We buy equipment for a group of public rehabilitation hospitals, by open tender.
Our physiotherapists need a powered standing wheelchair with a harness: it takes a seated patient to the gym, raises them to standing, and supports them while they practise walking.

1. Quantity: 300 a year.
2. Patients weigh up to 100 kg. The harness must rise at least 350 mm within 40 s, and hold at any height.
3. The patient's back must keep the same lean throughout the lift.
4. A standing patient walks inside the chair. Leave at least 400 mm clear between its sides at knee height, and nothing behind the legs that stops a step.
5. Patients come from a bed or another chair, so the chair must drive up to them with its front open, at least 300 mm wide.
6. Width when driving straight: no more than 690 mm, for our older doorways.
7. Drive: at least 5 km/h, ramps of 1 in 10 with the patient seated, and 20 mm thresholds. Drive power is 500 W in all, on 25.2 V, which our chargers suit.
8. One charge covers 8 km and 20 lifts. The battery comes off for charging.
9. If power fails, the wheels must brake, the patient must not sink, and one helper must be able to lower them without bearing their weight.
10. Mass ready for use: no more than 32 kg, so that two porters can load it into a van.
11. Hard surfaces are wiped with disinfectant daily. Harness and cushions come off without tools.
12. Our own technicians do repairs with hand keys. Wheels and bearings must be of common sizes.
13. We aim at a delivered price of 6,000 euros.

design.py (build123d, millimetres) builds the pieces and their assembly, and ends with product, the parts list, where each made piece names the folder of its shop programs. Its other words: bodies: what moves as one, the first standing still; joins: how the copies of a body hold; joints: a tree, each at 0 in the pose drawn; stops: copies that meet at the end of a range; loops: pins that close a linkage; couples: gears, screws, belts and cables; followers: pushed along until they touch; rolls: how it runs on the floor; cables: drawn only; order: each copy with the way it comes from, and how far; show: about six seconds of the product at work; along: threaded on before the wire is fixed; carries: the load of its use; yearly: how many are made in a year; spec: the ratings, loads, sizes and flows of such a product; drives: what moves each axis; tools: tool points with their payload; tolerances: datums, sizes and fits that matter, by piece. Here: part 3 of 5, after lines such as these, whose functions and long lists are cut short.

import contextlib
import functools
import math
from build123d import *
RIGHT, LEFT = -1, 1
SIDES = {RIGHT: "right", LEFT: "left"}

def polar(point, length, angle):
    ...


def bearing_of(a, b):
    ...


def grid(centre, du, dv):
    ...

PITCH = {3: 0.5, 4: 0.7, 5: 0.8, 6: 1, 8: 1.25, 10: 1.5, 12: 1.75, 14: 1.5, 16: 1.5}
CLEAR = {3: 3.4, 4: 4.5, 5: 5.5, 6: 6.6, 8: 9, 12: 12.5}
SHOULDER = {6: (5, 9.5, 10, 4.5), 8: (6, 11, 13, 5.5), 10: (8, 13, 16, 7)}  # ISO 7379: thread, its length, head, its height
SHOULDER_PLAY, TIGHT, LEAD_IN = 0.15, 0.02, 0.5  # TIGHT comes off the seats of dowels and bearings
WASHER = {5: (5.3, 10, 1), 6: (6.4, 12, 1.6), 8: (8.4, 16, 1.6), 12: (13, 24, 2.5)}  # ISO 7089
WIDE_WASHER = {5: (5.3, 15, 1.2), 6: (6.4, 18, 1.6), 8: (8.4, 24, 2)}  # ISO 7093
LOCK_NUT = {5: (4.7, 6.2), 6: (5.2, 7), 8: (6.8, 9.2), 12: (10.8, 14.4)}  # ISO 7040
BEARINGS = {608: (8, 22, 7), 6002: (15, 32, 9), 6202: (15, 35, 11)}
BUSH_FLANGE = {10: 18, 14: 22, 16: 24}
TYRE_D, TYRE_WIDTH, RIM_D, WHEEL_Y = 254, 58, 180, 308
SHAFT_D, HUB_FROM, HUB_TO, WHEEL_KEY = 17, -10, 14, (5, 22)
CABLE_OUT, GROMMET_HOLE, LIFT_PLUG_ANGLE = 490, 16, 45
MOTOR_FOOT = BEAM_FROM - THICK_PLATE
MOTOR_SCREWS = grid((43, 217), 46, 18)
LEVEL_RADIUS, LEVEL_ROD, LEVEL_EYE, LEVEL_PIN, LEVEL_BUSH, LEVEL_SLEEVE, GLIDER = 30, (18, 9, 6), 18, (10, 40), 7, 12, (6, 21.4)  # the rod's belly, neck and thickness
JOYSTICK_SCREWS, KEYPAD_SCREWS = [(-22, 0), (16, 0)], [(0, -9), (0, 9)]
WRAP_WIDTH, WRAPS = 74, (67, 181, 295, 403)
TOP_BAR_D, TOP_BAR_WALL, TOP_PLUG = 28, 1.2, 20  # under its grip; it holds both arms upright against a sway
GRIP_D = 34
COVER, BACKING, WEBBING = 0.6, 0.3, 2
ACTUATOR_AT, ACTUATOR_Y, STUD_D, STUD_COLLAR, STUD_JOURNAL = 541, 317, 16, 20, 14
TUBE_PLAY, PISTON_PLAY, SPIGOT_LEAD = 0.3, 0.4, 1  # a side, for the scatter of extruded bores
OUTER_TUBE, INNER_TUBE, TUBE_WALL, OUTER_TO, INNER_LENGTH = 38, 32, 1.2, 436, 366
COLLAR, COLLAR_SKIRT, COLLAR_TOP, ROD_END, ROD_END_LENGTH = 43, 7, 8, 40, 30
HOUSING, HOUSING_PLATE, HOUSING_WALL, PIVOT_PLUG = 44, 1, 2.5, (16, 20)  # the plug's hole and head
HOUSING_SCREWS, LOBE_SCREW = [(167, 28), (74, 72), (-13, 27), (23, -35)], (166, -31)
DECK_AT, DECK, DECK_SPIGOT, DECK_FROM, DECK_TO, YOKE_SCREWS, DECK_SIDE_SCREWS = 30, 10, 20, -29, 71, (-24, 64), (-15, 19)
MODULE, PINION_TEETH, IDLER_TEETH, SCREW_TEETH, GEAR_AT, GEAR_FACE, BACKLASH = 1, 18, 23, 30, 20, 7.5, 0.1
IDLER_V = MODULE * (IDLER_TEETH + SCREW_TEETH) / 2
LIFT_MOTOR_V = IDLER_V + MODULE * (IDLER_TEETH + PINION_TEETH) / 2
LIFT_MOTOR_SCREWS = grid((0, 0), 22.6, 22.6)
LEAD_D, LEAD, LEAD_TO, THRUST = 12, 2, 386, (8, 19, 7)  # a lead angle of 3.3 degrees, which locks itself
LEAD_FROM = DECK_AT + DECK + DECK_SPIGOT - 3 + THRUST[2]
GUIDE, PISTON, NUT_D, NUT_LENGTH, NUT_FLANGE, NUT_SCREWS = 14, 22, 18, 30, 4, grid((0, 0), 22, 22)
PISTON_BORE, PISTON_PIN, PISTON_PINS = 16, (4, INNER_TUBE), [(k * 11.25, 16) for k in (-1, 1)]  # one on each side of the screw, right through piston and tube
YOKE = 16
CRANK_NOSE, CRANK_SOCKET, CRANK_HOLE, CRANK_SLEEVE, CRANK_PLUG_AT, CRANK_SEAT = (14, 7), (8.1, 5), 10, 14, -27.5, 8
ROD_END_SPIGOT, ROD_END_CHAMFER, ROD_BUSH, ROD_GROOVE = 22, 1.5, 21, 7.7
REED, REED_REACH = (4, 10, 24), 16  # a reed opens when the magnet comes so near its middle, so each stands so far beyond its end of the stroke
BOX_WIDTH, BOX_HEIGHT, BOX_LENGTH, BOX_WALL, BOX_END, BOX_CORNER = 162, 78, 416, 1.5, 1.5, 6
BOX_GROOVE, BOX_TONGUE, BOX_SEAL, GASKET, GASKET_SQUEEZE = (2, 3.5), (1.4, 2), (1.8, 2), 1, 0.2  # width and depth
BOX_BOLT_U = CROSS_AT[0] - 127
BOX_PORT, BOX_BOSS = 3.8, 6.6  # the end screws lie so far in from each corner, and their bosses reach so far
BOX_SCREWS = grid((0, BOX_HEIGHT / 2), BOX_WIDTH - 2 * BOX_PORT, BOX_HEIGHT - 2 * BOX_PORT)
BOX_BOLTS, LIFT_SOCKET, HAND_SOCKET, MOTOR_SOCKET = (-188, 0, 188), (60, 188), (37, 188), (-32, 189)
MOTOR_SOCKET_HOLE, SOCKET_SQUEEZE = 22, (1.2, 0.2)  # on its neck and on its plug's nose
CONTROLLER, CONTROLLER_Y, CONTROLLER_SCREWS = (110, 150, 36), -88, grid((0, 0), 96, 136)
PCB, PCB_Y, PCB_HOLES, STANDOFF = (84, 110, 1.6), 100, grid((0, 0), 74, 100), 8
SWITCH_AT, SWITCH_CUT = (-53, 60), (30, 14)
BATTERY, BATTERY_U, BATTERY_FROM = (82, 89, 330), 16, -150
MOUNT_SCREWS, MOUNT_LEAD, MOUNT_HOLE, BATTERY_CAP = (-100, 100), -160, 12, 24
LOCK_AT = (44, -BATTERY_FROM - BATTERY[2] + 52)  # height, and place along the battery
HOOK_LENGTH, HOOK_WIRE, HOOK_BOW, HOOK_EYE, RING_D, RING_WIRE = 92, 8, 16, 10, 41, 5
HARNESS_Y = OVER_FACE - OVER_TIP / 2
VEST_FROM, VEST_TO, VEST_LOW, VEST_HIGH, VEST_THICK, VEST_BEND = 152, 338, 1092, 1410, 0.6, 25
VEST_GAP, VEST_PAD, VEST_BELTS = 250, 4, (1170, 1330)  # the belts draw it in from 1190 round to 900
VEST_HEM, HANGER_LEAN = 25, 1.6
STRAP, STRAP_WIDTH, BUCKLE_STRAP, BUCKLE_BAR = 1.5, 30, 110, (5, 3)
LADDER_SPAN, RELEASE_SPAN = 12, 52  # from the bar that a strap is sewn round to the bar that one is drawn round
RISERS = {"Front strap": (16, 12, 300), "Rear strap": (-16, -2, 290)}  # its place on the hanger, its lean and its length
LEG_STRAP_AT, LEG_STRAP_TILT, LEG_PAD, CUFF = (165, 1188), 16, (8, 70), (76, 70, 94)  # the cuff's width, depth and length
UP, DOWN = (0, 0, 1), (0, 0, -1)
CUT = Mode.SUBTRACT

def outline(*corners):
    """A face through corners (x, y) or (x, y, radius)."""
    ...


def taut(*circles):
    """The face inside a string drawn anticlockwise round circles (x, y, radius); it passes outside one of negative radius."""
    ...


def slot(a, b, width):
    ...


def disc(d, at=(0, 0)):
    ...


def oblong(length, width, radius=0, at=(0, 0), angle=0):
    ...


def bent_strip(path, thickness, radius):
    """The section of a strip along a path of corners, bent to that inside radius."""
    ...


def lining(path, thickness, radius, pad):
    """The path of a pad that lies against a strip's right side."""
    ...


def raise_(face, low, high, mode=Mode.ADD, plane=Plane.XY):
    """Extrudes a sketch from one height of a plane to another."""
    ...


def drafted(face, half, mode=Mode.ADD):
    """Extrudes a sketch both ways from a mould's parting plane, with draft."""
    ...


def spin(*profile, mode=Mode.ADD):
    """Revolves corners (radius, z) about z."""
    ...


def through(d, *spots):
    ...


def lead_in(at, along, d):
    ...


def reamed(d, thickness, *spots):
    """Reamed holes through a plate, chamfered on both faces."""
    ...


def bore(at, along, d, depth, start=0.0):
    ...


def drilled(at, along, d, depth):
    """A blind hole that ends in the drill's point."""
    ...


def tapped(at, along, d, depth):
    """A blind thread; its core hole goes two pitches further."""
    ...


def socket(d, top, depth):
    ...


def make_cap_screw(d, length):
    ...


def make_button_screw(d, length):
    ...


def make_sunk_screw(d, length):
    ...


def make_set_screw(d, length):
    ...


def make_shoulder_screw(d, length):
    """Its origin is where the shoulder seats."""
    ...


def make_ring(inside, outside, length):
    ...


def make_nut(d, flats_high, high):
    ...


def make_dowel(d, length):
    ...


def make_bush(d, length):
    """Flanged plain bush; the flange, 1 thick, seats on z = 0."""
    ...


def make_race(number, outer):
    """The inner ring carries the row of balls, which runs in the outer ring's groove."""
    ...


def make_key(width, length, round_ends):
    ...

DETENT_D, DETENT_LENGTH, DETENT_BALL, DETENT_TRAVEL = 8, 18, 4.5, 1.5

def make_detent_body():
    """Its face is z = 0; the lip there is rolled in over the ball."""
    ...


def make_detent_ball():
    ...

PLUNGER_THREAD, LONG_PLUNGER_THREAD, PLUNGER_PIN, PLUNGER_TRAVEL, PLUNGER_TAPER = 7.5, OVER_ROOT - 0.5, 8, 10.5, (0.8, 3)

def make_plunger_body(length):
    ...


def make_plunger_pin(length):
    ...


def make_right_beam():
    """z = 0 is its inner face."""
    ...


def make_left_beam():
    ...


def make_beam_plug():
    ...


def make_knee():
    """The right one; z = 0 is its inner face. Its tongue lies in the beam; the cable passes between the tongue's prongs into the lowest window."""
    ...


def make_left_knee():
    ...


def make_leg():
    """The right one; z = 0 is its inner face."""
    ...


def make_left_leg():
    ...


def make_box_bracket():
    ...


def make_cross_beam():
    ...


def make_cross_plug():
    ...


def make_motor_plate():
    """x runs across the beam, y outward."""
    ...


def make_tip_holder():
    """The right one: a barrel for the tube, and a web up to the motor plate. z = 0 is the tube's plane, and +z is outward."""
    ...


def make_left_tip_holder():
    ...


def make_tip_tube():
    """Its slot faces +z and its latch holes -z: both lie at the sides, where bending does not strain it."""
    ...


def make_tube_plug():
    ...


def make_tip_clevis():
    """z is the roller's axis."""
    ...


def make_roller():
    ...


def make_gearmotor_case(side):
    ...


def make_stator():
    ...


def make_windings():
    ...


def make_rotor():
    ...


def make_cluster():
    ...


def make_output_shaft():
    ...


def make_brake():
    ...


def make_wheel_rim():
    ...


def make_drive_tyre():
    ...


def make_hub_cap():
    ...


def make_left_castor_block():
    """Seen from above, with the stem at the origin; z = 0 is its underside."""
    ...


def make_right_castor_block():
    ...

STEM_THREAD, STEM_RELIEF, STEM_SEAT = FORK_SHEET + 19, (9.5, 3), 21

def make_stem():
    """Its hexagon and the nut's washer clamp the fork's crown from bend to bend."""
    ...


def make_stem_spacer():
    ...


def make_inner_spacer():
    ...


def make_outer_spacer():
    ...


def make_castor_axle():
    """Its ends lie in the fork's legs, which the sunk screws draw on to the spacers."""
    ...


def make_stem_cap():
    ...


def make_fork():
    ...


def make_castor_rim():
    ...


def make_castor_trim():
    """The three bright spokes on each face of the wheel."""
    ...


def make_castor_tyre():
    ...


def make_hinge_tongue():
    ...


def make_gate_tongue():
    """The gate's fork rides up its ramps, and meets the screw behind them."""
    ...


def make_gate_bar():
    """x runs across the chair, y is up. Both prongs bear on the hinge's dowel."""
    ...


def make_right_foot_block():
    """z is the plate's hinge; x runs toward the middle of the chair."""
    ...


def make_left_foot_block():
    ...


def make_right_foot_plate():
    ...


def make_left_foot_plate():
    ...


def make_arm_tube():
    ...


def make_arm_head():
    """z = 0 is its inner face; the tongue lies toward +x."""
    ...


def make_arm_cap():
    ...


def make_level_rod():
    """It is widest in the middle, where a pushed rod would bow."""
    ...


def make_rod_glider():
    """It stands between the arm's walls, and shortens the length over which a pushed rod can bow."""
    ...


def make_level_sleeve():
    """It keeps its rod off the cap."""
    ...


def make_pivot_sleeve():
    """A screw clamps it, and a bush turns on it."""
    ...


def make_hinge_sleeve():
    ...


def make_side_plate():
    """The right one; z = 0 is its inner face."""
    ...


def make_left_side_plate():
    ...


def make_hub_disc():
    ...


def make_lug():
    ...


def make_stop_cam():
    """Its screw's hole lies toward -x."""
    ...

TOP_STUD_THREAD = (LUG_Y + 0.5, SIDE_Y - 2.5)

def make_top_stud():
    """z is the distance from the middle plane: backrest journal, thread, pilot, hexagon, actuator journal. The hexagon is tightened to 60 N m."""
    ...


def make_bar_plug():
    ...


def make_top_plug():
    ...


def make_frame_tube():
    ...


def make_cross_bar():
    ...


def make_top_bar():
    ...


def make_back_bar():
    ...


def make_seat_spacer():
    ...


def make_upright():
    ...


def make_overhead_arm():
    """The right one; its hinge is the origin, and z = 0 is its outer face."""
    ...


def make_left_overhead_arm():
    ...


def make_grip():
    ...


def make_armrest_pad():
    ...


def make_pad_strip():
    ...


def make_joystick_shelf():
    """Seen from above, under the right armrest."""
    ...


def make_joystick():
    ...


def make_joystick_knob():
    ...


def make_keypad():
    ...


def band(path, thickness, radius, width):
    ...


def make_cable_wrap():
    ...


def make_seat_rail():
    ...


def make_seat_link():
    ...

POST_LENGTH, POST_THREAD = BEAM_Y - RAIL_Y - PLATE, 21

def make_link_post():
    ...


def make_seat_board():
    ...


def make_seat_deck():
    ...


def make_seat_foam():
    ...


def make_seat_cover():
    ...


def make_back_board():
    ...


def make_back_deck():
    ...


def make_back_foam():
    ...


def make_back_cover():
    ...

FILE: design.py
def make_yoke():
    rear, front = YOKE_SCREWS
    with BuildPart() as yoke:
        raise_(outline((DECK_AT, rear - 5), (DECK_AT, rear + 5), (12, rear + 5, 4), (12, front - 5, 4), (DECK_AT, front - 5), (DECK_AT, front + 6), (2, front + 6, 2), (2, 20, 8), (-13, 10, 12), (-13, -12, 12), (2, rear + 6, 2), (2, rear - 5, 2)), 0, YOKE)
        reamed(STUD_JOURNAL + 2, YOKE, (0, 0))
        for v, d in [*[(v, CLEAR[5]) for v in YOKE_SCREWS], (LIFT_MOTOR_V, CRANK_HOLE)]:
            bore((-20, v, YOKE / 2), (1, 0, 0), d, 60)
    return yoke.part


DECK_TOP = DECK_AT + DECK
SPIGOT_TOP = DECK_TOP + DECK_SPIGOT
TUBE_FIT, PISTON_FIT = (OUTER_TUBE - 2 * TUBE_WALL - 2 * play for play in (TUBE_PLAY, PISTON_PLAY))


def make_deck():
    """z runs up the tube, x toward the motor."""
    with BuildPart() as deck:
        half = [(DECK_FROM, 8, 3), (-19, HOUSING / 2, 3), (23, HOUSING / 2, 3), (36, 17, 10), (62, 17, 6), (DECK_TO, 7, 3)]
        raise_(outline(*half, *[(x, -y, r) for x, y, r in half[::-1]]), DECK_AT, DECK_TOP)
        raise_(oblong(TUBE_FIT, TUBE_FIT, 2), DECK_TOP, SPIGOT_TOP)
        chamfer(deck.edges().group_by(Axis.Z)[-1], SPIGOT_LEAD)
        bore((0, 0, DECK_AT), UP, BEARINGS[608][1] - TIGHT, BEARINGS[608][2])
        lead_in((0, 0, DECK_AT), UP, BEARINGS[608][1] - TIGHT)
        raise_(disc(THRUST[1] + 0.2), SPIGOT_TOP - 3, SPIGOT_TOP, CUT)
        through(14, (0, 0))
        for at in grid((0, 0), 23, 23):
            drilled((*at, SPIGOT_TOP), DOWN, 8, DECK_SPIGOT - 1)
        through(25.2, (LIFT_MOTOR_V, 0))
        with Locations(*[Location((LIFT_MOTOR_V + x, y, DECK_AT), (180, 0, 0)) for x, y in LIFT_MOTOR_SCREWS]):
            CounterSinkHole(CLEAR[4] / 2, 4.5, counter_sink_angle=90)
        through(5, (IDLER_V, 0), *[(v, 0) for v in YOKE_SCREWS])
        for k in (-1, 1):
            tapped((0, k * TUBE_FIT / 2, DECK_TOP + 9), (0, -k, 0), 4, 7.6)
            for v in DECK_SIDE_SCREWS:
                tapped((v, k * HOUSING / 2, DECK_AT + DECK / 2), (0, -k, 0), 4, 8)
    return deck.part


def square_tube(size):
    return oblong(size, size, TUBE_WALL) - oblong(size - 2 * TUBE_WALL, size - 2 * TUBE_WALL)


def make_outer_tube():
    with BuildPart() as tube:
        raise_(square_tube(OUTER_TUBE), DECK_TOP, OUTER_TO)
        bore((0, -OUTER_TUBE, DECK_TOP + 9), (0, 1, 0), CLEAR[4], 2 * OUTER_TUBE)
    return tube.part


ROD_FIT = INNER_TUBE - 2 * TUBE_WALL - 2 * TUBE_PLAY
ROD_PIN = 11


def make_inner_tube():
    with BuildPart() as tube:
        raise_(square_tube(INNER_TUBE), 0, INNER_LENGTH)
        bore((-INNER_TUBE, 0, INNER_LENGTH - ROD_PIN), (1, 0, 0), 5.1, 2 * INNER_TUBE)
        for y, z in PISTON_PINS:
            bore((-INNER_TUBE, y, z), (1, 0, 0), PISTON_PIN[0] + 0.1, 2 * INNER_TUBE)
    return tube.part


def make_piston():
    """It lies in the inner tube's foot, at z = 0. A user on the seat's front edge pulls the rod: its pins and the nut's screws carry that, metal to metal."""
    with BuildPart() as piston:
        raise_(oblong(ROD_FIT, ROD_FIT, 2), 0, PISTON)
        chamfer(piston.edges().group_by(Axis.Z)[-1], SPIGOT_LEAD)
        Hole(PISTON_BORE / 2)
        bore((0, 0, 0), UP, NUT_D + 0.2, NUT_LENGTH - NUT_FLANGE - GUIDE + 0.5)
        for at in NUT_SCREWS:
            tapped((*at, 0), UP, 3, 8)
        for y, z in PISTON_PINS:
            bore((-ROD_FIT, y, z), (1, 0, 0), PISTON_PIN[0] - TIGHT, 2 * ROD_FIT)
    return piston.part

def make_piston_guide():
    """It is clamped between nut and piston and slides in the outer tube; z = 0 is where the inner tube stands on it."""
    with BuildPart() as guide:
        raise_(oblong(PISTON_FIT, PISTON_FIT, 3), -GUIDE, 0)
        Hole(NUT_D / 2 + 0.1)
        through(CLEAR[3], *NUT_SCREWS)
        for x, y in ((1, 0), (0, 1), (0, -1)):  # seats for the magnets; one guide serves both sides
            drilled((x * PISTON_FIT / 2, y * PISTON_FIT / 2, -GUIDE / 2), (-x, -y, 0), 5.9, 3.9)
    return guide.part


def make_lead_screw():
    low = GEAR_AT - 5
    with BuildPart() as screw:
        spin((0, low), (2.5, low), (3, low + 0.5), (3, GEAR_AT), (3.995, GEAR_AT), (3.995, LEAD_FROM), (LEAD_D / 2, LEAD_FROM), (LEAD_D / 2, LEAD_TO), (0, LEAD_TO))
        raise_(slot((0, GEAR_AT + 2), (0, GEAR_AT + 8), 2), 2.8, 5, CUT, Plane.YZ)
        bore((0, 0, LEAD_TO), DOWN, 5, 12)
    return screw.part


def make_lead_nut():
    with BuildPart() as nut:
        raise_(oblong(30, 30, 4), -NUT_FLANGE, 0)
        raise_(disc(NUT_D), 0, NUT_LENGTH - NUT_FLANGE)
        Hole(LEAD_D / 2 + 0.1)
        through(CLEAR[3], *NUT_SCREWS)
    return nut.part


def make_thrust_washer(upper):
    d, outside, high = THRUST
    with BuildPart() as washer:
        if upper:
            spin((d / 2, high), (outside / 2 - 0.1, high), (outside / 2 - 0.1, high - 2), (outside / 2 - 1, high - 2), (outside / 2 - 1, 2), (d / 2 + 1, 2), (d / 2 + 1, high - 2), (d / 2, high - 2))
        else:
            spin((d / 2 + 0.1, 0), (outside / 2, 0), (outside / 2, 2), (d / 2 + 0.1, 2))
    return washer.part


def teeth(count):
    """Involute teeth of 20 degrees, one of them on +x."""
    pitch = MODULE * count / 2
    base, root, tip = pitch * math.cos(math.radians(20)), pitch - 1.25 * MODULE, pitch + MODULE
    roll = lambda r: math.tan(math.acos(min(base / r, 1))) - math.acos(min(base / r, 1))
    half = lambda r: math.degrees((math.pi * MODULE / 2 - BACKLASH) / 2 / pitch + roll(pitch) - roll(r))
    flank, edges = [max(base, root), (max(base, root) + tip) / 2, tip], []
    for k in range(count):
        at = lambda r, way, k=k: polar((0, 0), r, k * 360 / count + way * half(r))
        edges += [Edge.make_line(at(root, -1), at(flank[0], -1)), Edge.make_three_point_arc(*(at(r, -1) for r in flank)), Edge.make_line(at(tip, -1), at(tip, 1)),
                  Edge.make_three_point_arc(*(at(r, 1) for r in flank[::-1])), Edge.make_line(at(flank[0], 1), at(root, 1)), Edge.make_line(at(root, 1), at(root, -1, k + 1))]
    return Face(Wire(edges))


GEAR_HUB, PINION_HUB, PINION_LENGTH, PINION_SCREW = 12, 15, 16, 12


def make_screw_gear():
    with BuildPart() as gear:
        raise_(teeth(SCREW_TEETH), 0, GEAR_FACE)
        raise_(disc(GEAR_HUB + 0.4), GEAR_FACE, DECK_AT - GEAR_AT)
        Hole(4)
        raise_(oblong(2, 2, 0, (4, 0)), 0, DECK, CUT)
    return gear.part


def make_idler():
    with BuildPart() as gear:
        raise_(teeth(IDLER_TEETH), 0, GEAR_FACE)
        raise_(disc(GEAR_HUB), GEAR_FACE, DECK_AT - GEAR_AT - 0.1)
        Hole(3)
    return gear.part


def make_pinion():
    with BuildPart() as gear:
        raise_(teeth(PINION_TEETH), 0, GEAR_FACE)
        raise_(disc(PINION_HUB), GEAR_FACE, PINION_LENGTH)
        raise_(disc(CRANK_NOSE[0]), -CRANK_NOSE[1], 0)
        Hole(4)
        socket(CRANK_SOCKET[0], CRANK_SOCKET[1] - CRANK_NOSE[1], CRANK_SOCKET[1])
        bore((0, 0, PINION_SCREW), (1, 0, 0), 4, PINION_HUB)
    return gear.part


def make_lift_motor():
    """Its front face is z = 0; gearbox, motor and Hall encoder lie above."""
    with BuildPart() as motor:
        spin((4.03, -2.5), (12.5, -2.5), (12.5, 0), (21, 0), (21, 41), (20.5, 41.5), (20.9, 42), (20.9, 108.5, 2), (14, 108.5), (14, 117), (0, 117), (0, 6), (6.1, 6), (6.1, 3), (4.03, 3))
        for at in LIFT_MOTOR_SCREWS:
            bore((*at, 0), UP, 4, 8)
    return motor.part


def make_lift_motor_shaft():
    with BuildPart() as shaft:
        spin((0, -22), (3.995, -22), (3.995, 3.1), (6, 3.1), (6, 5.9), (0, 5.9))
        raise_(oblong(2, 8, 0, (4, 0)), -22, -6, CUT)
    return shaft.part


def make_reed_switch():
    with BuildPart() as switch:
        Box(*REED, align=(Align.MIN, Align.CENTER, Align.CENTER))
    return switch.part


def make_collar():
    with BuildPart() as collar:
        raise_(oblong(COLLAR, COLLAR, 4), -COLLAR_SKIRT, COLLAR_TOP)
        raise_(oblong(OUTER_TUBE + 0.2, OUTER_TUBE + 0.2, TUBE_WALL), -COLLAR_SKIRT, 0, CUT)
        raise_(oblong(INNER_TUBE + 0.4, INNER_TUBE + 0.4, TUBE_WALL), 0, COLLAR_TOP, CUT)
    return collar.part


def make_rod_end():
    """The stud's axis is y; it enters from -y."""
    half = ROD_END_LENGTH / 2
    with BuildPart() as end:
        raise_(oblong(ROD_END, ROD_END, 4), -half, half)
        chamfer(end.edges().group_by(Axis.Z)[-1], ROD_END_CHAMFER)
        raise_(oblong(ROD_FIT, ROD_FIT, 2), -half - ROD_END_SPIGOT, -half)
        chamfer(end.edges().group_by(Axis.Z)[0], SPIGOT_LEAD)
        drilled((0, -ROD_END / 2, 0), (0, 1, 0), STUD_JOURNAL + 2, ROD_END - 6.5)
        lead_in((0, -ROD_END / 2, 0), (0, 1, 0), STUD_JOURNAL + 2)
        drilled((0, 0, -half - ROD_END_SPIGOT), UP, 24, ROD_END_SPIGOT - 2)
        bore((-ROD_END, 0, -half - ROD_PIN), (1, 0, 0), 5 - TIGHT, 2 * ROD_END)
        bore((0, ROD_GROOVE, 0), UP, 5, half)
    return end.part


HOUSING_ROUND, HOUSING_RADIUS = (17, 16), 59


def kidney(inset=0.0):
    x, y = HOUSING_ROUND
    neck = outline((177 - inset, -58 + 3 * inset, 12 - inset), (177 - inset, 78.5 - inset, 52 - inset), (x, y + HOUSING_RADIUS - inset), (x, 9 + inset), (115 + inset / 2, 9 + inset, 6 + inset))
    return neck + disc(2 * (HOUSING_RADIUS - inset), HOUSING_ROUND)


def make_outer_housing_plate():
    with BuildPart() as plate:
        raise_(kidney(), 0, HOUSING_PLATE)
        through(3.2, *HOUSING_SCREWS, LOBE_SCREW)
        through(PIVOT_PLUG[0], (0, 0))
    return plate.part


def make_pivot_plug():
    """Its bead snaps in behind the plate."""
    hole, head, seat = PIVOT_PLUG[0] / 2 - 0.05, PIVOT_PLUG[1] / 2, -HOUSING_PLATE - 0.05
    with BuildPart() as plug:
        spin((hole - 1.2, -4), (hole - 0.4, -4), (hole + 0.4, seat - 0.6), (hole + 0.4, seat), (hole, seat), (hole, 0), (head, 0), (head, 0.5), (head - 1, 1), (0, 1), (0, 0), (hole - 1.2, 0))
    return plug.part


def make_lead_clip():
    """It stands on z = 0, and its split foot snaps in behind the plate. The lead runs along x, and is pushed in from above."""
    (inside, outside, width, mouth), r, seat = CLIP_RING, CLIP_HOLE / 2 - 0.05, -HOUSING_PLATE - 0.05
    tip, neck = seat - 3, CLIP_HEIGHT - inside / 2
    with BuildPart() as clip:
        spin((0, tip), (r - 0.6, tip), (r + 0.4, seat - 0.6), (r + 0.4, seat), (r, seat), (r, 0), (5, 0), (5, 1), (r, 2.5), (r, neck), (0, neck))
        raise_(oblong(1.6, 2 * CLIP_HOLE), tip, 0, CUT)
        raise_(disc(outside, (0, CLIP_HEIGHT)), -width / 2, width / 2, plane=Plane.YZ)
        raise_(disc(inside, (0, CLIP_HEIGHT)) + oblong(mouth, outside, 0, (0, CLIP_HEIGHT + outside / 2)), -width / 2, width / 2, CUT, Plane.YZ)
    return clip.part


def make_inner_housing_plate():
    with BuildPart() as plate:
        add(make_outer_housing_plate())
        through(STUD_HOLE, (0, 0))
        through(LEAD_HOLE, HOUSING_LEAD)
        through(REED_HOLE, REED_LEAD)
        through(CLIP_HOLE, LEAD_CLIP)
        through(CLEAR[4], *[(DECK_AT + DECK / 2, v) for v in DECK_SIDE_SCREWS])
    return plate.part


HOUSING_LEAD, LEAD_HOLE, PILOT, SIDE_SCREW_ANGLE = (156, LIFT_MOTOR_V), 8, 2.3, 190
# The lift's lead flexes in a flat bow behind the housing; a clip keeps it off the seat link, and holds its bend into the grommet still
LEAD_BOW, LEAD_CLIP, CLIP_HOLE, CLIP_HEIGHT, CLIP_RING = (70, 10), (132, 31), 4.8, 18, (5, 8, 6, 3.5)  # the ring's bore, outside, width and mouth
HOUSING_BOSS, SIDE_BOSS, HOUSING_RIB, TUBE_GAP = 6.2, 7, 1.9, OUTER_TUBE + 0.6
STUD_HOLE, REED_LEAD, REED_HOLE, DRAIN, DRAIN_ANGLE = 18, (157, 27), 4, (3, 1.5), 130  # the drains lie lowest when the user sits
# Closed-cell foam, squeezed by a quarter to a third, fills the gaps round the tube: a pad on each plate, and a strip under each end of the rim
SEAL, SEAL_WIDTH, SEAL_REAR, SEAL_FRONT, RIM_GAP = 4, 8, 54, 177, OUTER_TUBE + 5.4
HOUSING_TIES = [(175.5, 28), (74, 74.5), (-39.5, 27), (23, -41.3)]  # where each boss's rib meets the wall


def housing_boss(at, tie):
    drafted(disc(HOUSING_BOSS, at), HOUSING / 2)
    drafted(slot(at, tie, HOUSING_RIB), HOUSING / 2)
    drafted(disc(PILOT - 0.4, at), HOUSING / 2, CUT)


def side_screw_plane():
    return Plane((*polar(HOUSING_ROUND, HOUSING_RADIUS, SIDE_SCREW_ANGLE), 0), z_dir=(*polar((0, 0), 1, SIDE_SCREW_ANGLE), 0))


def crank_plane():
    """It looks out of the housing along the pinion's axis."""
    return Plane((0, LIFT_MOTOR_V, 0), z_dir=(-1, 0, 0))


def crank_way():
    """The sleeve's bore has draft on both sides of the plug's seat."""
    r, seat, slope = CRANK_HOLE / 2, -CRANK_PLUG_AT, math.tan(math.radians(0.5))
    side = outline((0, -1), (r - slope * (seat - CRANK_SEAT + 1), -1), (r, seat - CRANK_SEAT), (r, seat), (r + slope * HOUSING, seat + HOUSING), (0, seat + HOUSING))
    return crank_plane() * Solid.revolve(Plane.XZ * side, 360, Axis.Z)


def rim_moulding():
    with BuildPart() as rim:
        drafted(kidney(), HOUSING / 2)
        drafted(kidney(HOUSING_WALL), HOUSING / 2, CUT)
        drafted(outline((DECK_TOP, RIM_GAP / 2), (DECK_TOP, -RIM_GAP / 2), (110, -RIM_GAP / 2), (110, -80), (200, -80), (200, RIM_GAP / 2)), HOUSING / 2, CUT)
        for at, tie in zip(HOUSING_SCREWS, HOUSING_TIES):
            housing_boss(at, tie)
        raise_(disc(HOUSING_BOSS), -SIDE_BOSS, -1, plane=side_screw_plane())
        add(Solid.make_cylinder(CRANK_SLEEVE / 2, HOUSING_RADIUS, crank_plane()) & Solid.make_cylinder(HOUSING_RADIUS - 1, HOUSING, Plane((*HOUSING_ROUND, -HOUSING / 2))))
        add(crank_way(), mode=CUT)
        for low in (-HOUSING / 2, HOUSING / 2 - DRAIN[1]):
            raise_(oblong(4 * HOUSING_WALL, DRAIN[0], 0, polar(HOUSING_ROUND, HOUSING_RADIUS, DRAIN_ANGLE), DRAIN_ANGLE), low, low + DRAIN[1], CUT)
    return rim.part


def make_housing_rim():
    with BuildPart() as rim:
        add(rim_moulding())
        raise_(disc(PILOT), -SIDE_BOSS, 1, CUT, side_screw_plane())
    return rim.part


def make_crank_plug():
    """It lies sunk in the rim's sleeve, and its tab stands out."""
    r = CRANK_HOLE / 2 + 0.4
    with BuildPart() as plug:
        spin((r - 2, -CRANK_SEAT), (r - 1, -CRANK_SEAT), (r, 1 - CRANK_SEAT), (r, 0), (0, 0), (0, -1.2), (r - 2, -1.2))
        raise_(outline((-3.5, 0), (3.5, 0), (3.5, 12, 3), (-3.5, 12, 3)), -0.6, 0.6, plane=Plane.YZ)
    return plug.part


def make_housing_seal():
    """It lies along the tube's edge, and across the tube from one end of the rim to the other."""
    edge, inside = RIM_GAP / 2 + 0.3, OUTER_TUBE / 2 - SEAL_WIDTH
    with BuildPart() as seal:
        raise_(outline((SEAL_REAR, -edge), (SEAL_REAR + SEAL_WIDTH, -edge), (SEAL_REAR + SEAL_WIDTH, inside, 2), (SEAL_FRONT, inside), (SEAL_FRONT, edge), (SEAL_REAR, edge, 2)), 0, SEAL)
    return seal.part


def make_tube_seal():
    with BuildPart() as seal:
        raise_(oblong(SEAL_WIDTH, OUTER_TUBE), 0, SEAL)
    return seal.part


def make_housing_lobe():
    with BuildPart() as lobe:
        for inset, mode in ((0, Mode.ADD), (HOUSING_WALL, CUT)):
            drafted((kidney(inset) & oblong(80, 40, 0, (150, -20 - TUBE_GAP / 2 - inset))).face(), HOUSING / 2, mode)
        housing_boss(LOBE_SCREW, (LOBE_SCREW[0], -TUBE_GAP / 2 - 1.5))
    return lobe.part


# ---------------------------------------------------------------- electronics box and battery

BOX_SEAM = BOX_WIDTH / 2 - 2.4


def box_section():
    """One wall ends in a groove and the other in a tongue, so that the same section, turned over, is the lid."""
    w, h, t = BOX_WIDTH / 2, BOX_HEIGHT / 2, BOX_WALL

    def wall(width, rise):
        lip = 2 * BOX_SEAM - w
        return [(w, 0, BOX_CORNER), (w, h, 0), (BOX_SEAM + width / 2, h, 0), (BOX_SEAM + width / 2, h + rise, 0), (BOX_SEAM - width / 2, h + rise, 0), (BOX_SEAM - width / 2, h, 0), (lip, h, 0),
                (lip, h + min(rise, 0) - t, 0), (w - t, h + min(rise, 0) - 2 * t, 0), (w - t, BOX_BOSS, 0.5), (w - BOX_BOSS, BOX_BOSS, BOX_BOSS - BOX_PORT), (w - BOX_BOSS, t, 0.5)]
    return wall(BOX_GROOVE[0], -BOX_GROOVE[1]) + [(-x, y, r) for x, y, r in wall(*BOX_TONGUE)[::-1]]


def make_box_seal():
    """It lies in the groove, and the tongue presses it."""
    with BuildPart() as seal:
        raise_(oblong(*BOX_SEAL, 0, (BOX_SEAM, BOX_HEIGHT / 2 - BOX_GROOVE[1] + BOX_SEAL[1] / 2)), -BOX_LENGTH / 2, BOX_LENGTH / 2)
    return seal.part


def make_box_gasket():
    with BuildPart() as gasket:
        middle = (0, BOX_HEIGHT / 2)
        raise_(oblong(BOX_WIDTH, BOX_HEIGHT, BOX_CORNER, middle) - oblong(BOX_WIDTH - 14, BOX_HEIGHT - 14, 8, middle), 0, GASKET)
        through(CLEAR[3], *BOX_SCREWS)
    return gasket.part


def box_half():
    """x runs up the beam, y is up, z lies across the chair."""
    raise_(outline(*box_section()), -BOX_LENGTH / 2, BOX_LENGTH / 2)
    for x, y in BOX_SCREWS[::2]:
        for end in (-1, 1):
            tapped((x, y, end * BOX_LENGTH / 2), (0, 0, -end), 3, 8)


def floor_hole(d, u, y):
    bore((u, -1, -y), (0, 1, 0), d, BOX_WALL + 2)


def make_box_base():
    with BuildPart() as base:
        box_half()
        for y in BOX_BOLTS:
            floor_hole(CLEAR[6], BOX_BOLT_U, y)
        floor_hole(GROMMET_HOLE, HAND_SOCKET[0], RIGHT * HAND_SOCKET[1])
        for side in SIDES:
            floor_hole(GROMMET_HOLE, LIFT_SOCKET[0], side * LIFT_SOCKET[1])
            floor_hole(MOTOR_SOCKET_HOLE, MOTOR_SOCKET[0], side * MOTOR_SOCKET[1])
        for u, y in CONTROLLER_SCREWS:
            floor_hole(CLEAR[4], u, CONTROLLER_Y + y)
        for u, y in PCB_HOLES:
            floor_hole(4.2, u, PCB_Y + y)
    return base.part


def make_box_lid():
    """It lies upside down, so its x runs down the beam."""
    with BuildPart() as lid:
        box_half()
        for y in MOUNT_SCREWS:
            floor_hole(CLEAR[5], -BATTERY_U, y)
        floor_hole(MOUNT_HOLE, -BATTERY_U, MOUNT_LEAD)
        raise_(oblong(*SWITCH_CUT, 1.5, (-SWITCH_AT[0], -SWITCH_AT[1])), -BOX_WALL - 1, 1, CUT, Plane.XZ)
    return lid.part


def make_box_end():
    with BuildPart() as end:
        raise_(oblong(BOX_WIDTH, BOX_HEIGHT, BOX_CORNER, (0, BOX_HEIGHT / 2)), 0, BOX_END)
        through(CLEAR[3], *BOX_SCREWS)
    return end.part


def make_controller():
    """Heat plate, board, chip, capacitors and plugs of the two drive channels."""
    length, width, high = CONTROLLER
    with BuildPart() as controller:
        raise_(oblong(length, width, 4), 0, 6)
        raise_(oblong(length - 26, width - 8), 6, 11)
        for k in range(6):
            raise_(disc(16, (-20, 21 * k - 52.5)), 11, high)
        for y in (-38, 38):
            raise_(oblong(14, 56, 1, (28, y)), 11, 26)
        raise_(oblong(14, 14, 0, (4, 0)), 11, 13)
        through(4, *CONTROLLER_SCREWS)
    return controller.part


def make_lift_board():
    with BuildPart() as board:
        raise_(oblong(*PCB[:2]), 0, PCB[2])
        through(3.2, *PCB_HOLES)
    return board.part


def make_main_switch():
    with BuildPart() as switch:
        raise_(oblong(*SWITCH_CUT, 1.5), -20, 0)
        raise_(oblong(SWITCH_CUT[0] + 4, SWITCH_CUT[1] + 4, 2), 0, 2.5)
        for k in (-1, 1):
            raise_(oblong(0.5, 8, 0, (k * (SWITCH_CUT[0] / 2 + 0.25), 0)), -6, -BOX_WALL)
        for x in (-10, 0, 10):
            raise_(oblong(0.8, 6.3, 0, (x, 0)), -28, -20)
    return switch.part


def make_rocker():
    with BuildPart() as rocker:
        raise_(outline((-13, 2.5), (13, 2.5), (13, 4), (0, 5.5), (-13, 9)), -5.5, 5.5, plane=Plane.XZ)
    return rocker.part


def battery_rail(play):
    return outline((-16 - play, 0), (16 + play, 0), (16 + play, 5 - play), (22 + play, 5 - play), (22 + play, 11 + play), (-22 - play, 11 + play), (-22 - play, 5 - play), (-16 - play, 5 - play))


def make_battery_mount():
    """z lies across the chair, toward its right; the contacts are at that end."""
    with BuildPart() as mount:
        raise_(battery_rail(0), -BATTERY_FROM - BATTERY[2] + 30, -BATTERY_FROM)
        raise_(outline((-30, 0), (30, 0), (30, 20, 3), (-30, 20, 3)), -BATTERY_FROM, 20 - BATTERY_FROM)
        for y in MOUNT_SCREWS:
            bore((0, 0, -y), (0, 1, 0), 5, 10)
        bore((0, 0, -MOUNT_LEAD), (0, 1, 0), MOUNT_HOLE + 5, 2.5)  # room for the leads' grommet
        raise_(oblong(6, 28, 0, (0, LOCK_AT[1] + 8.8)), -11, -3, CUT, Plane.XZ)
    return mount.part


CELL_BANK = 66
CELL_ROWS = [(-28.5 + 19 * i, 23.5 + 18.6 * j) for i in range(4) for j in range(3)]


def battery_shell(low, high):
    width, top, length = BATTERY
    right, left = -BATTERY_FROM, -BATTERY_FROM - length
    with BuildPart() as shell:
        raise_(outline((right, 0.3), (right, top), (left + 110, top, 120), (left + 30, 68, 60), (left, 34, 20), (left, 0.3)), -width / 2, width / 2, plane=Plane.ZY)
        fillet([e for e in shell.edges() if abs(e.center().X) > width / 2 - 0.1 and e.center().Y > 1 and e.center().Z < right - 1], 11)
        raise_(battery_rail(0.2), left + 20, right, CUT)
        raise_(oblong(width - 5, 58, 3, (0, 42.5)), right - 3 - 4 * CELL_BANK, right - 3, CUT)
        raise_(oblong(44, 14, 2, (0, 77)), left + 130, right - 30, CUT)
        raise_(oblong(2 * top, 2 * top), low, high, Mode.INTERSECT)
    return shell.part


def make_battery_case():
    with BuildPart() as case:
        add(battery_shell(-BATTERY_FROM - BATTERY[2], -BATTERY_FROM - BATTERY_CAP))
        bore((-2, *LOCK_AT), (1, 0, 0), 14.1, BATTERY[0])
        raise_(outline((LOCK_AT[0] + 8, LOCK_AT[1] + 8), (0, LOCK_AT[1] + 8), (0, LOCK_AT[1] - 42), (LOCK_AT[0] + 8, LOCK_AT[1] - 42, 20)), -2.1, 2.1, CUT, Plane.YZ)
    return case.part


def make_battery_cap():
    with BuildPart() as cap:
        add(battery_shell(-BATTERY_FROM - BATTERY_CAP, -BATTERY_FROM))
        chamfer([e for e in cap.faces().sort_by(Axis.Z)[-1].edges() if e.center().Y > 12], 2)
    return cap.part


def make_battery_lock():
    """Barrel, key and the cam that drops into the mount; x is its axis."""
    face = BATTERY[0] / 2
    with BuildPart() as lock:
        raise_(disc(14), -2, face + 1, plane=Plane.YZ)
        raise_(taut((0, 0, 7), (10 - LOCK_AT[0], 0, 5)), -2, 2, plane=Plane.YZ)
        raise_(oblong(16, 20, 5, (face + 8, 0)), -1.2, 1.2, plane=Plane.XZ)
    return lock.part


def make_cell_pack():
    """42 cells in their holders, with the protection board on top."""
    right = -BATTERY_FROM - 3
    with BuildPart() as pack:
        for bank in range(4):
            for at in CELL_ROWS if bank < 3 else CELL_ROWS[::2]:
                raise_(disc(18.2, at), right - CELL_BANK * (bank + 1), right - CELL_BANK * bank - 1)
            raise_(oblong(BATTERY[0] - 5, 58, 3, (0, 42.5)), right - CELL_BANK * bank - 1, right - CELL_BANK * bank)
        raise_(oblong(40, 8, 0, (0, 74)), right - 150, right - 40)
    return pack.part


# ---------------------------------------------------------------- harness

HOOK_BOW_AT, HOOK_EYE_AT = (0, -HOOK_BOW), (0, HOOK_EYE - HOOK_LENGTH)
HOOK_SLOPE = math.degrees(math.asin((HOOK_BOW - HOOK_EYE) / math.dist(HOOK_BOW_AT, HOOK_EYE_AT)))
HOOK_GATE = (polar(HOOK_BOW_AT, HOOK_BOW, -HOOK_SLOPE), polar(HOOK_EYE_AT, HOOK_EYE, -HOOK_SLOPE))


def make_hook():
    back = (polar(HOOK_BOW_AT, HOOK_BOW, 180 + HOOK_SLOPE), polar(HOOK_EYE_AT, HOOK_EYE, 180 + HOOK_SLOPE))
    with BuildPart() as hook:
        with BuildLine() as path:
            ThreePointArc(HOOK_GATE[0], (0, 0), back[0])
            Line(*back)
            ThreePointArc(back[1], (0, -HOOK_LENGTH), HOOK_GATE[1])
        with BuildSketch(Plane(path.line @ 0, z_dir=path.line % 0)):
            Circle(HOOK_WIRE / 2)
        sweep()
    return hook.part


def make_hook_gate():
    with BuildPart() as gate:
        top, low = (Vector(*p) for p in HOOK_GATE)
        add(Solid.make_cylinder(HOOK_WIRE / 2, (top - low).length, Plane(low, z_dir=top - low)))
    return gate.part


def make_harness_ring():
    """Its flat side takes the webbing."""
    r = RING_D / 2
    with BuildPart() as ring:
        path = taut((0, 3, r - 3), (-8, 9 - r, 9), (8, 9 - r, 9)).outer_wire()
        with BuildSketch(Plane(path @ 0, z_dir=path % 0)):
            Circle(RING_WIRE / 2)
        sweep(path=path)
    return ring.part


HANGER_EYE = (RING_WIRE + WEBBING) / 2
HANGER_TOP, HANGER_TAIL, HANGER_SEAM, HANGER_LAP = HANGER_EYE - RING_D / 2, -555, (-135, -60), 0.02
HANGER_PATH = [(-WEBBING, HANGER_TAIL), (-WEBBING, HANGER_TOP - 36), (-HANGER_EYE, HANGER_TOP - 12), (-HANGER_EYE, HANGER_TOP), (HANGER_EYE, HANGER_TOP), (HANGER_EYE, HANGER_TOP - 12),
               (HANGER_LAP, HANGER_TOP - 36), (HANGER_LAP, HANGER_SEAM[0])]
HANGER_EDGE = [(25, HANGER_TAIL), (25, -180), (17, HANGER_SEAM[0]), (7, HANGER_SEAM[1]), (7, 0)]


def make_hanger():
    """Webbing folded through the ring, which lies at the origin, and sewn to itself; its long end is the tail."""
    with BuildPart() as hanger:
        raise_(bent_strip(HANGER_PATH, WEBBING, RING_WIRE / 2), -30, 30, plane=Plane.YZ)
        raise_(oblong(1, 3, 0, (-WEBBING / 2, HANGER_SEAM[1] - 4)), -5, 5, plane=Plane.YZ)  # bar tack
        raise_(outline(*HANGER_EDGE, *[(-x, z) for x, z in HANGER_EDGE[::-1]]), -10, 10, Mode.INTERSECT, Plane.XZ)
    return hanger.part


# Each strap lies along x, 30 wide along z, and its ends are folded back toward +y round the bars of its buckles.
FOLD_HEIGHT, FOLD_LAP = BUCKLE_BAR[1] + STRAP, STRAP + 0.02


def fold(bar, toward, tail):
    """Corners from a strap's run, round a bar and back along the run, which lies toward +x or -x."""
    end = bar - toward * (BUCKLE_BAR[0] / 2 + 1.5 * STRAP)
    return [(end, 0), (end, FOLD_HEIGHT), (bar + toward * 6, FOLD_HEIGHT), (bar + toward * 16, FOLD_LAP), (bar + toward * tail, FOLD_LAP)]


def strap(path):
    return band(path, STRAP, STRAP, STRAP_WIDTH)


def riser_path(name):
    """Pulling its tail raises the vest."""
    return [(RISERS[name][2], 0), *fold(0, 1, 120)]


BUCKLE_STRAP_PATH = [(-BUCKLE_STRAP, 0), *fold(0, -1, 45)]
STRAP_Y = HARNESS_Y + WEBBING / 2 - STRAP / 2
VEST_Y, BELT_Y = STRAP_Y - (STRAP + VEST_THICK) / 2, STRAP_Y - STRAP - VEST_THICK
VEST_PATH = [(x, k * y) for k in (-1, 1) for x, y in [(VEST_TO - VEST_THICK / 2, VEST_GAP / 2), (VEST_TO - VEST_THICK / 2, VEST_Y), (VEST_FROM + VEST_THICK / 2, VEST_Y)][::-k]]
VEST_PAD_PATH = lining(VEST_PATH, VEST_THICK, VEST_BEND, VEST_PAD)
VEST_BACK, BELT_BACK = VEST_FROM - VEST_TO - STRAP, VEST_FROM - VEST_TO + 2 * VEST_THICK + STRAP  # from the vest's front, outside it and inside
BELT_PATH = [*fold(0, 1, 90)[::-1], *[(k * BELT_Y - RELEASE_SPAN / 2, y, VEST_BEND - STRAP) for k, y in ((1, 0), (1, BELT_BACK), (-1, BELT_BACK), (-1, 0))], *fold(-RELEASE_SPAN, -1, 45)]
# From its buckle on the vest's front, through the groin, to the vest's back.
LEG_RUN = [(70, 0, 40), (160, 62, 50), (245, 40, 50), (258, -50, 70), (190, -135, 70), (-50, VEST_BACK, 70), (-150, VEST_BACK)]
LEG_STRAP_PATH = [*fold(0, 1, 50)[::-1], *LEG_RUN]
LEG_PAD_PATH = lining([polar(LEG_RUN[0], 25, bearing_of(*LEG_RUN[:2])), *LEG_RUN[1:5], polar(LEG_RUN[4], 130, bearing_of(*LEG_RUN[4:6]))], STRAP, STRAP, LEG_PAD[0])
CUFF_PATH = [(i * CUFF[0] / 2, j * CUFF[1]) for i, j in ((-0.02, 1), (-1, 1), (-1, 0), (1, 0), (1, 1), (0.02, 1))]


def make_buckle_strap():
    return strap(BUCKLE_STRAP_PATH)


def make_front_strap():
    return strap(riser_path("Front strap"))


def make_rear_strap():
    return strap(riser_path("Rear strap"))


def make_leg_strap():
    return strap(LEG_STRAP_PATH)


def make_vest_belt():
    return strap(BELT_PATH)


def buckle_frame(start, end, bars, pinch=False):
    """Two rails and the bars between them; the pinch bar presses a strap's tail on to its run."""
    half, low, top = STRAP_WIDTH / 2 + 0.5, STRAP / 2, 5
    for z in (-half - 4, half):
        raise_(oblong(end - start, top - low, 1.5, ((start + end) / 2, (low + top) / 2)), z, z + 4)
    for x in bars:
        raise_(oblong(*BUCKLE_BAR, 0.5, (x, low + BUCKLE_BAR[1] / 2)), -half, half)
    if pinch:
        under = FOLD_LAP + STRAP / 2 - 0.2
        raise_(oblong(BUCKLE_BAR[0], top - under, 0.5, (end - 4.5, (under + top) / 2)), -half, half)


def make_buckle():
    with BuildPart() as buckle:
        buckle_frame(-LADDER_SPAN - 5, 25, (-LADDER_SPAN, 0), pinch=True)
    return buckle.part


def make_vest_buckle():
    """The socket."""
    with BuildPart() as buckle:
        buckle_frame(-RELEASE_SPAN - 5, -40, [-RELEASE_SPAN])
        raise_(oblong(30, 7, 1.5, (-29, 3.5)), -STRAP_WIDTH / 2 - 4.5, STRAP_WIDTH / 2 + 4.5)
        raise_(oblong(26, 3.2, 0, (-27, 3)), -10.1, 10.1, CUT)
    return buckle.part


def make_buckle_tongue():
    with BuildPart() as tongue:
        buckle_frame(-14, 25, (-10.5, 0), pinch=True)
        raise_(oblong(28, 2, 0, (-25, 2.5)), -10, 10)
    return tongue.part


def make_vest():
    return band(VEST_PATH, VEST_THICK, VEST_BEND, VEST_HIGH - VEST_LOW)


def make_vest_pad():
    return band(VEST_PAD_PATH, VEST_PAD, VEST_BEND, VEST_HIGH - VEST_LOW - 2 * VEST_HEM)


def make_leg_pad():
    return band(LEG_PAD_PATH, LEG_PAD[0], LEG_PAD[0], LEG_PAD[1])


def make_cuff():
    """A soft guard behind the leg strap's buckle; the hip presses it flat."""
    return band(CUFF_PATH, WEBBING, 8, CUFF[2])


# ---------------------------------------------------------------- the pieces: shape, and what each is made of

ALUMINIUM, EXTRUDED, SHEET, STRONG = "aluminium 6061-T6", "aluminium 6063-T6", "aluminium 5052-H32", "aluminium 7075-T6"
CHAMPAGNE, SILVER, BLACK = "#b4b29c anodised aluminium", "#cfcfcc anodised aluminium", "#26272a anodised aluminium"
shapes, pieces = {}, {}


def made(name, make, material, finish, **more):
    shapes[name] = functools.cache(make)
    pieces[name] = {"folder": name.lower().replace(" ", "_"), "material": material, "finish": finish, **more}


def bought(name, sold_as, make, *sizes, **more):
    shapes[name] = functools.cache(lambda: make(*sizes))
    pieces[name] = {"bought": sold_as, **more}
    return name


def thread(male, d, start, end, pitch=None):
    return {"male": male, "d": d, "pitch": pitch or PITCH[d], "from": list(start), "to": list(end)}


def cap_screw(d, length):
    return bought(f"Cap screw M{d}x{length}", f"ISO4762 M{d}x{length}", make_cap_screw, d, length)


def button_screw(d, length):
    return bought(f"Button screw M{d}x{length}", f"ISO7380 M{d}x{length}", make_button_screw, d, length)


def sunk_screw(d, length):
    return bought(f"Sunk screw M{d}x{length}", f"ISO10642 M{d}x{length}", make_sunk_screw, d, length)


def set_screw(d, length):
    return bought(f"Set screw M{d}x{length}", f"ISO4026 M{d}x{length}", make_set_screw, d, length)


def shoulder_screw(d, length):
    m, reach = SHOULDER[d][:2]
    return bought(f"Shoulder screw {d}x{length}", f"shoulder screw {d} x {length}, M{m}, ISO 7379, 12.9", make_shoulder_screw, d, length,
                  material="alloy steel 12.9", finish="zinc steel", threads=[thread(True, m, (0, 0, 0), (0, 0, -reach))])


def washer(d):
    return bought(f"Washer M{d}", f"ISO7089 M{d}", make_ring, *WASHER[d])


def wide_washer(d):
    return bought(f"Wide washer M{d}", f"large washer ISO 7093 M{d}", make_ring, *WIDE_WASHER[d], material="mild steel", finish="zinc steel")


def lock_nut(d):
    return bought(f"Lock nut M{d}", f"ISO7040 M{d}", make_nut, d, *LOCK_NUT[d])


def thin_nut(d):
    return bought(f"Thin nut M{d}", f"ISO4035 M{d}", make_nut, d, d / 2, d / 2)


def dowel(d, length):
    return bought(f"Dowel {d}x{length}", f"ISO2338 {d}x{length}", make_dowel, d, length)


def bush(d, length):
    return bought(f"Bush {d}x{length}", f"flanged plain bush {d} x {d + 2} x {length}, flange {BUSH_FLANGE[d]}, plastic", make_bush, d, length, material="filled PA6", finish="dark grey plastic")


def steel_bush(d, length):
    return bought(f"Steel bush {d}x{length}", f"flanged composite bush {d} x {d + 2} x {length}, flange {BUSH_FLANGE[d]}", make_bush, d, length, material="steel, PTFE lined", finish="steel")


def races(number):
    grams = {6002: (19, 11), 6202: (28, 17)}.get(number)
    return [bought(f"Bearing {number} {which} ring", f"BEARING {number}", make_race, number, which == "outer", **({"grams": grams[k]} if grams else {})) for k, which in enumerate(("outer", "inner"))]


def key(width, length, form):
    return bought(f"Key {width}x{length}", f"parallel key DIN 6885 {form} {width} x {width} x {length}", make_key, width, length, form == "A", material="steel C45", finish="steel")


GEARMOTOR = "wheelchair gear motor 24 V 250 W, brushless with Hall sensors, gearbox 32:1, spring brake 24 V"
DRIVE_WHEEL, CASTOR_WHEEL = "wheelchair drive wheel 10 inch, bore 17 keyed", "wheelchair castor wheel 8 inch, for two 608 bearings"
LIFT_MOTOR, LEAD_SET = "planetary gear motor 42 mm, 24 V, 420 rpm, 0.8 N m, Hall encoder", "lead screw Tr12x2 with flanged bronze nut, ends machined"
PLUNGER, JOYSTICK = "ring-pull index plunger M14x1.5, thread {} long, tapered pin 8, travel 10.5", "wheelchair joystick module 24 V with latching power key, horn and speed keys"
DETENT, RELEASE = "ball plunger M8 x 18, socket, steel, 15 to 30 N", "quick-release harness buckle 30 mm, adjusting, aluminium, 9 kN"
SMALL_PLUG, BIG_PLUG = "sealed push-fit {}, keyed, 8 poles, 5 A", "sealed push-fit motor {}, keyed, 3 poles of 25 A and 7 of 2 A"
PACK = "lithium battery 25.2 V 15.6 Ah, 7S6P, with protection board, thermistor, 40 A fuse, key lock and slide mount"
FLAT_PLUG = "sealed push-fit flat {}, keyed, 8 poles, 2 A"
LAP_BELT = "wheelchair lap belt 38 wide, adjusting to 1100, with push-button buckle and two anchor plates for M8"
SWITCH, HOOK, THRUST_BEARING = "lit rocker switch 34 x 18, cut-out 30 x 14, 1-pole, 10 A, 24 V DC, splash-proof", "carabiner 100 x 8, stainless, 12 kN", "thrust ball bearing F8-19M, 8 x 19 x 7"

for side, word in SIDES.items():
    bought(f"{word.title()} gearmotor case", GEARMOTOR, make_gearmotor_case, side, material="aluminium A380", finish="aluminium", grams=520,
           threads=[thread(False, 6, (MOTOR_FOOT, v, -side * y), (MOTOR_FOOT - 14, v, -side * y)) for v, y in MOTOR_SCREWS])
made("Right beam", make_right_beam, EXTRUDED, CHAMPAGNE)
made("Left beam", make_left_beam, EXTRUDED, CHAMPAGNE)
made("Right foot block", make_right_foot_block, ALUMINIUM, CHAMPAGNE)
made("Left foot block", make_left_foot_block, ALUMINIUM, CHAMPAGNE)
made("Right foot plate", make_right_foot_plate, "PA6-GF30", "#55565a plastic")
made("Left foot plate", make_left_foot_plate, "PA6-GF30", "#55565a plastic")
made("Right castor block", make_right_castor_block, ALUMINIUM, "#85846f anodised aluminium")
made("Left castor block", make_left_castor_block, ALUMINIUM, "#85846f anodised aluminium")
made("Beam plug", make_beam_plug, ALUMINIUM, "aluminium")
made("Knee", make_knee, ALUMINIUM, "#b3b2ab anodised aluminium")
made("Left knee", make_left_knee, ALUMINIUM, "#b3b2ab anodised aluminium")
made("Leg", make_leg, ALUMINIUM, "#aeada3 anodised aluminium")
made("Left leg", make_left_leg, ALUMINIUM, "#aeada3 anodised aluminium")
made("Box bracket", make_box_bracket, STRONG, "#93927f anodised aluminium")
made("Cross beam", make_cross_beam, EXTRUDED, CHAMPAGNE)
made("Cross plug", make_cross_plug, ALUMINIUM, "aluminium")
made("Motor plate", make_motor_plate, STRONG, CHAMPAGNE)
made("Tip holder", make_tip_holder, ALUMINIUM, CHAMPAGNE)
made("Left tip holder", make_left_tip_holder, ALUMINIUM, CHAMPAGNE)
made("Tip tube", make_tip_tube, STRONG, SILVER)
bought("Tube plug", "ribbed plug for tube 22 x 2", make_tube_plug, material="LDPE", finish="black plastic")
made("Tip clevis", make_tip_clevis, ALUMINIUM, SILVER)
bought("Roller", "anti-tip wheel 70 x 20, plain bore 8", make_roller, material="PA6", finish="black plastic", grams=50)
bought("Stator", GEARMOTOR, make_stator, material="laminated silicon steel", finish="steel", grams=400)
bought("Windings", GEARMOTOR, make_windings, material="copper", finish="copper", grams=160)
bought("Rotor", GEARMOTOR, make_rotor, material="steel with neodymium magnets", finish="nickel", grams=210)
bought("Rotor bearing", GEARMOTOR, make_ring, 8.04, 22, 7, material="bearing steel", finish="steel", grams=12)
bought("Gear cluster", GEARMOTOR, make_cluster, material="steel", finish="steel", grams=90)
bought("Output shaft", GEARMOTOR, make_output_shaft, material="steel", finish="steel", grams=290, threads=[thread(True, 12, (0, 0, WHEEL_Y + HUB_TO - 0.5), (0, 0, WHEEL_Y + HUB_TO + 11.5))])
bought("Output bearing", GEARMOTOR, make_ring, SHAFT_D + 0.04, 35, 10, material="bearing steel", finish="steel", grams=39)
bought("Brake", GEARMOTOR, make_brake, material="steel coil body under a plastic cap", finish="black plastic", grams=220)
bought("Wheel rim", DRIVE_WHEEL, make_wheel_rim, material="aluminium A356", finish="#e4e4e8 aluminium", inside="black paint", grams=480)
bought("Drive tyre", DRIVE_WHEEL, make_drive_tyre, material="rubber", finish="black rubber", grams=560)
bought("Hub cap", "push-in hub cap 58", make_hub_cap, material="ABS", finish="chrome")
made("Stem", make_stem, "alloy steel 42CrMo4", "zinc steel", threads=[thread(True, 12, (0, 0, -STEM_RELIEF[1]), (0, 0, -STEM_THREAD))])
made("Castor axle", make_castor_axle, "steel C45", "zinc steel")
bought("Stem cap", "hole plug 32", make_stem_cap, material="LDPE", finish="#85846f plastic")
made("Fork", make_fork, SHEET, "#e6e6e2 anodised aluminium")
bought("Castor rim", CASTOR_WHEEL, make_castor_rim, material="PA6-GF30", finish="black plastic", grams=95)
bought("Castor trim", CASTOR_WHEEL, make_castor_trim, material="ABS", finish="#dededa plastic", grams=15)
bought("Castor tyre", CASTOR_WHEEL, make_castor_tyre, material="rubber", finish="black rubber", grams=290)
made("Stem spacer", make_stem_spacer, ALUMINIUM, "aluminium")
made("Inner spacer", make_inner_spacer, ALUMINIUM, "aluminium")
made("Outer spacer", make_outer_spacer, ALUMINIUM, "aluminium")
bought("Detent body", DETENT, make_detent_body, material="steel", finish="blackened steel", grams=5.4, threads=[thread(True, DETENT_D, (0, 0, 0), (0, 0, -DETENT_LENGTH))])
bought("Detent ball", DETENT, make_detent_ball, material="bearing steel", finish="steel", grams=0.4)
made("Hinge tongue", make_hinge_tongue, ALUMINIUM, CHAMPAGNE)
made("Gate tongue", make_gate_tongue, ALUMINIUM, CHAMPAGNE)
made("Gate bar", make_gate_bar, ALUMINIUM, CHAMPAGNE)
for word, length, grams in (("Plunger", PLUNGER_THREAD, (19, 12)), ("Long plunger", LONG_PLUNGER_THREAD, (25, 16))):
    bought(f"{word} body", PLUNGER.format(length), make_plunger_body, length, material="zinc steel", finish="zinc steel", grams=grams[0], threads=[thread(True, 14, (0, 0, 0), (0, 0, -length))])
    bought(f"{word} pin", PLUNGER.format(length), make_plunger_pin, length, material="stainless steel", finish="stainless steel", grams=grams[1])
made("Arm tube", make_arm_tube, EXTRUDED, "#c4c3b0 anodised aluminium")
made("Arm head", make_arm_head, ALUMINIUM, BLACK)
made("Arm cap", make_arm_cap, SHEET, BLACK)
made("Level rod", make_level_rod, STRONG, "aluminium")
made("Level sleeve", make_level_sleeve, "acetal (POM)", "black plastic")
made("Rod glider", make_rod_glider, "acetal (POM)", "black plastic")
made("Hinge sleeve", make_hinge_sleeve, "free-cutting steel 11SMnPb30", "zinc steel")
made("Pivot sleeve", make_pivot_sleeve, "free-cutting steel 11SMnPb30", "zinc steel")
bought("Level pin", "hardened dowel pin 10 m6 x 40, steel, ISO 8734", make_dowel, *LEVEL_PIN, material="hardened steel, 60 HRC", finish="ground steel")
made("Side plate", make_side_plate, STRONG, SILVER)
made("Left side plate", make_left_side_plate, STRONG, SILVER)
made("Hub disc", make_hub_disc, ALUMINIUM, BLACK)
made("Lug", make_lug, ALUMINIUM, SILVER)
made("Stop cam", make_stop_cam, STRONG, "aluminium")
made("Top stud", make_top_stud, "alloy steel 42CrMo4", "zinc steel", threads=[thread(True, 16, (0, 0, TOP_STUD_THREAD[0]), (0, 0, TOP_STUD_THREAD[1]))])
made("Frame tube", make_frame_tube, STRONG, SILVER)
made("Cross bar", make_cross_bar, STRONG, SILVER)
made("Back bar", make_back_bar, STRONG, SILVER)
made("Top bar", make_top_bar, ALUMINIUM, SILVER)
made("Bar plug", make_bar_plug, ALUMINIUM, "aluminium")
made("Top plug", make_top_plug, ALUMINIUM, "aluminium")
made("Seat spacer", make_seat_spacer, "acetal (POM)", "black plastic")
made("Upright", make_upright, ALUMINIUM, "#dadad8 anodised aluminium")
made("Overhead arm", make_overhead_arm, ALUMINIUM, "#dedede anodised aluminium")
made("Left overhead arm", make_left_overhead_arm, ALUMINIUM, "#dedede anodised aluminium")
bought("Grip", f"foam grip tube {TOP_BAR_D} x {GRIP_D}, cut to length", make_grip, material="foam", finish="black foam", grams=25)
made("Armrest pad", make_armrest_pad, "foam", "#2e2f32 foam")
made("Pad strip", make_pad_strip, SHEET, BLACK)
made("Joystick shelf", make_joystick_shelf, STRONG, SILVER)
bought("Joystick", JOYSTICK, make_joystick, material="ABS", finish="#2a2b2f plastic", grams=270, threads=[thread(False, 4, (*at, 0), (*at, 10)) for at in JOYSTICK_SCREWS])
bought("Joystick knob", JOYSTICK, make_joystick_knob, material="rubber", finish="black rubber", grams=25)
bought("Keypad", "two-key lift keypad 5 V, sealed", make_keypad, material="ABS", finish="black plastic", grams=30, threads=[thread(False, 4, (*at, 0), (*at, 10)) for at in KEYPAD_SCREWS])
bought("Cable wrap", f"hook-and-loop cable wrap, {WRAP_WIDTH} wide", make_cable_wrap, material="fabric", finish="black fabric")
made("Seat rail", make_seat_rail, STRONG, SILVER)
made("Seat link", make_seat_link, ALUMINIUM, "#c4c4bf anodised aluminium")
made("Link post", make_link_post, "free-cutting steel 11SMnPb30", "zinc steel", threads=[thread(True, 8, (0, 0, -4), (0, 0, -POST_THREAD))])
made("Seat board", make_seat_board, "ABS", "black plastic")
made("Seat deck", make_seat_deck, "ABS", "black plastic")
made("Seat foam", make_seat_foam, "foam", "grey foam")
made("Seat cover", make_seat_cover, "fabric", "#2b2c2f fabric")
made("Back board", make_back_board, "ABS", "black plastic")
made("Back deck", make_back_deck, "ABS", "black plastic")
made("Back foam", make_back_foam, "foam", "grey foam")
made("Back cover", make_back_cover, "fabric", "#2b2c2f fabric")
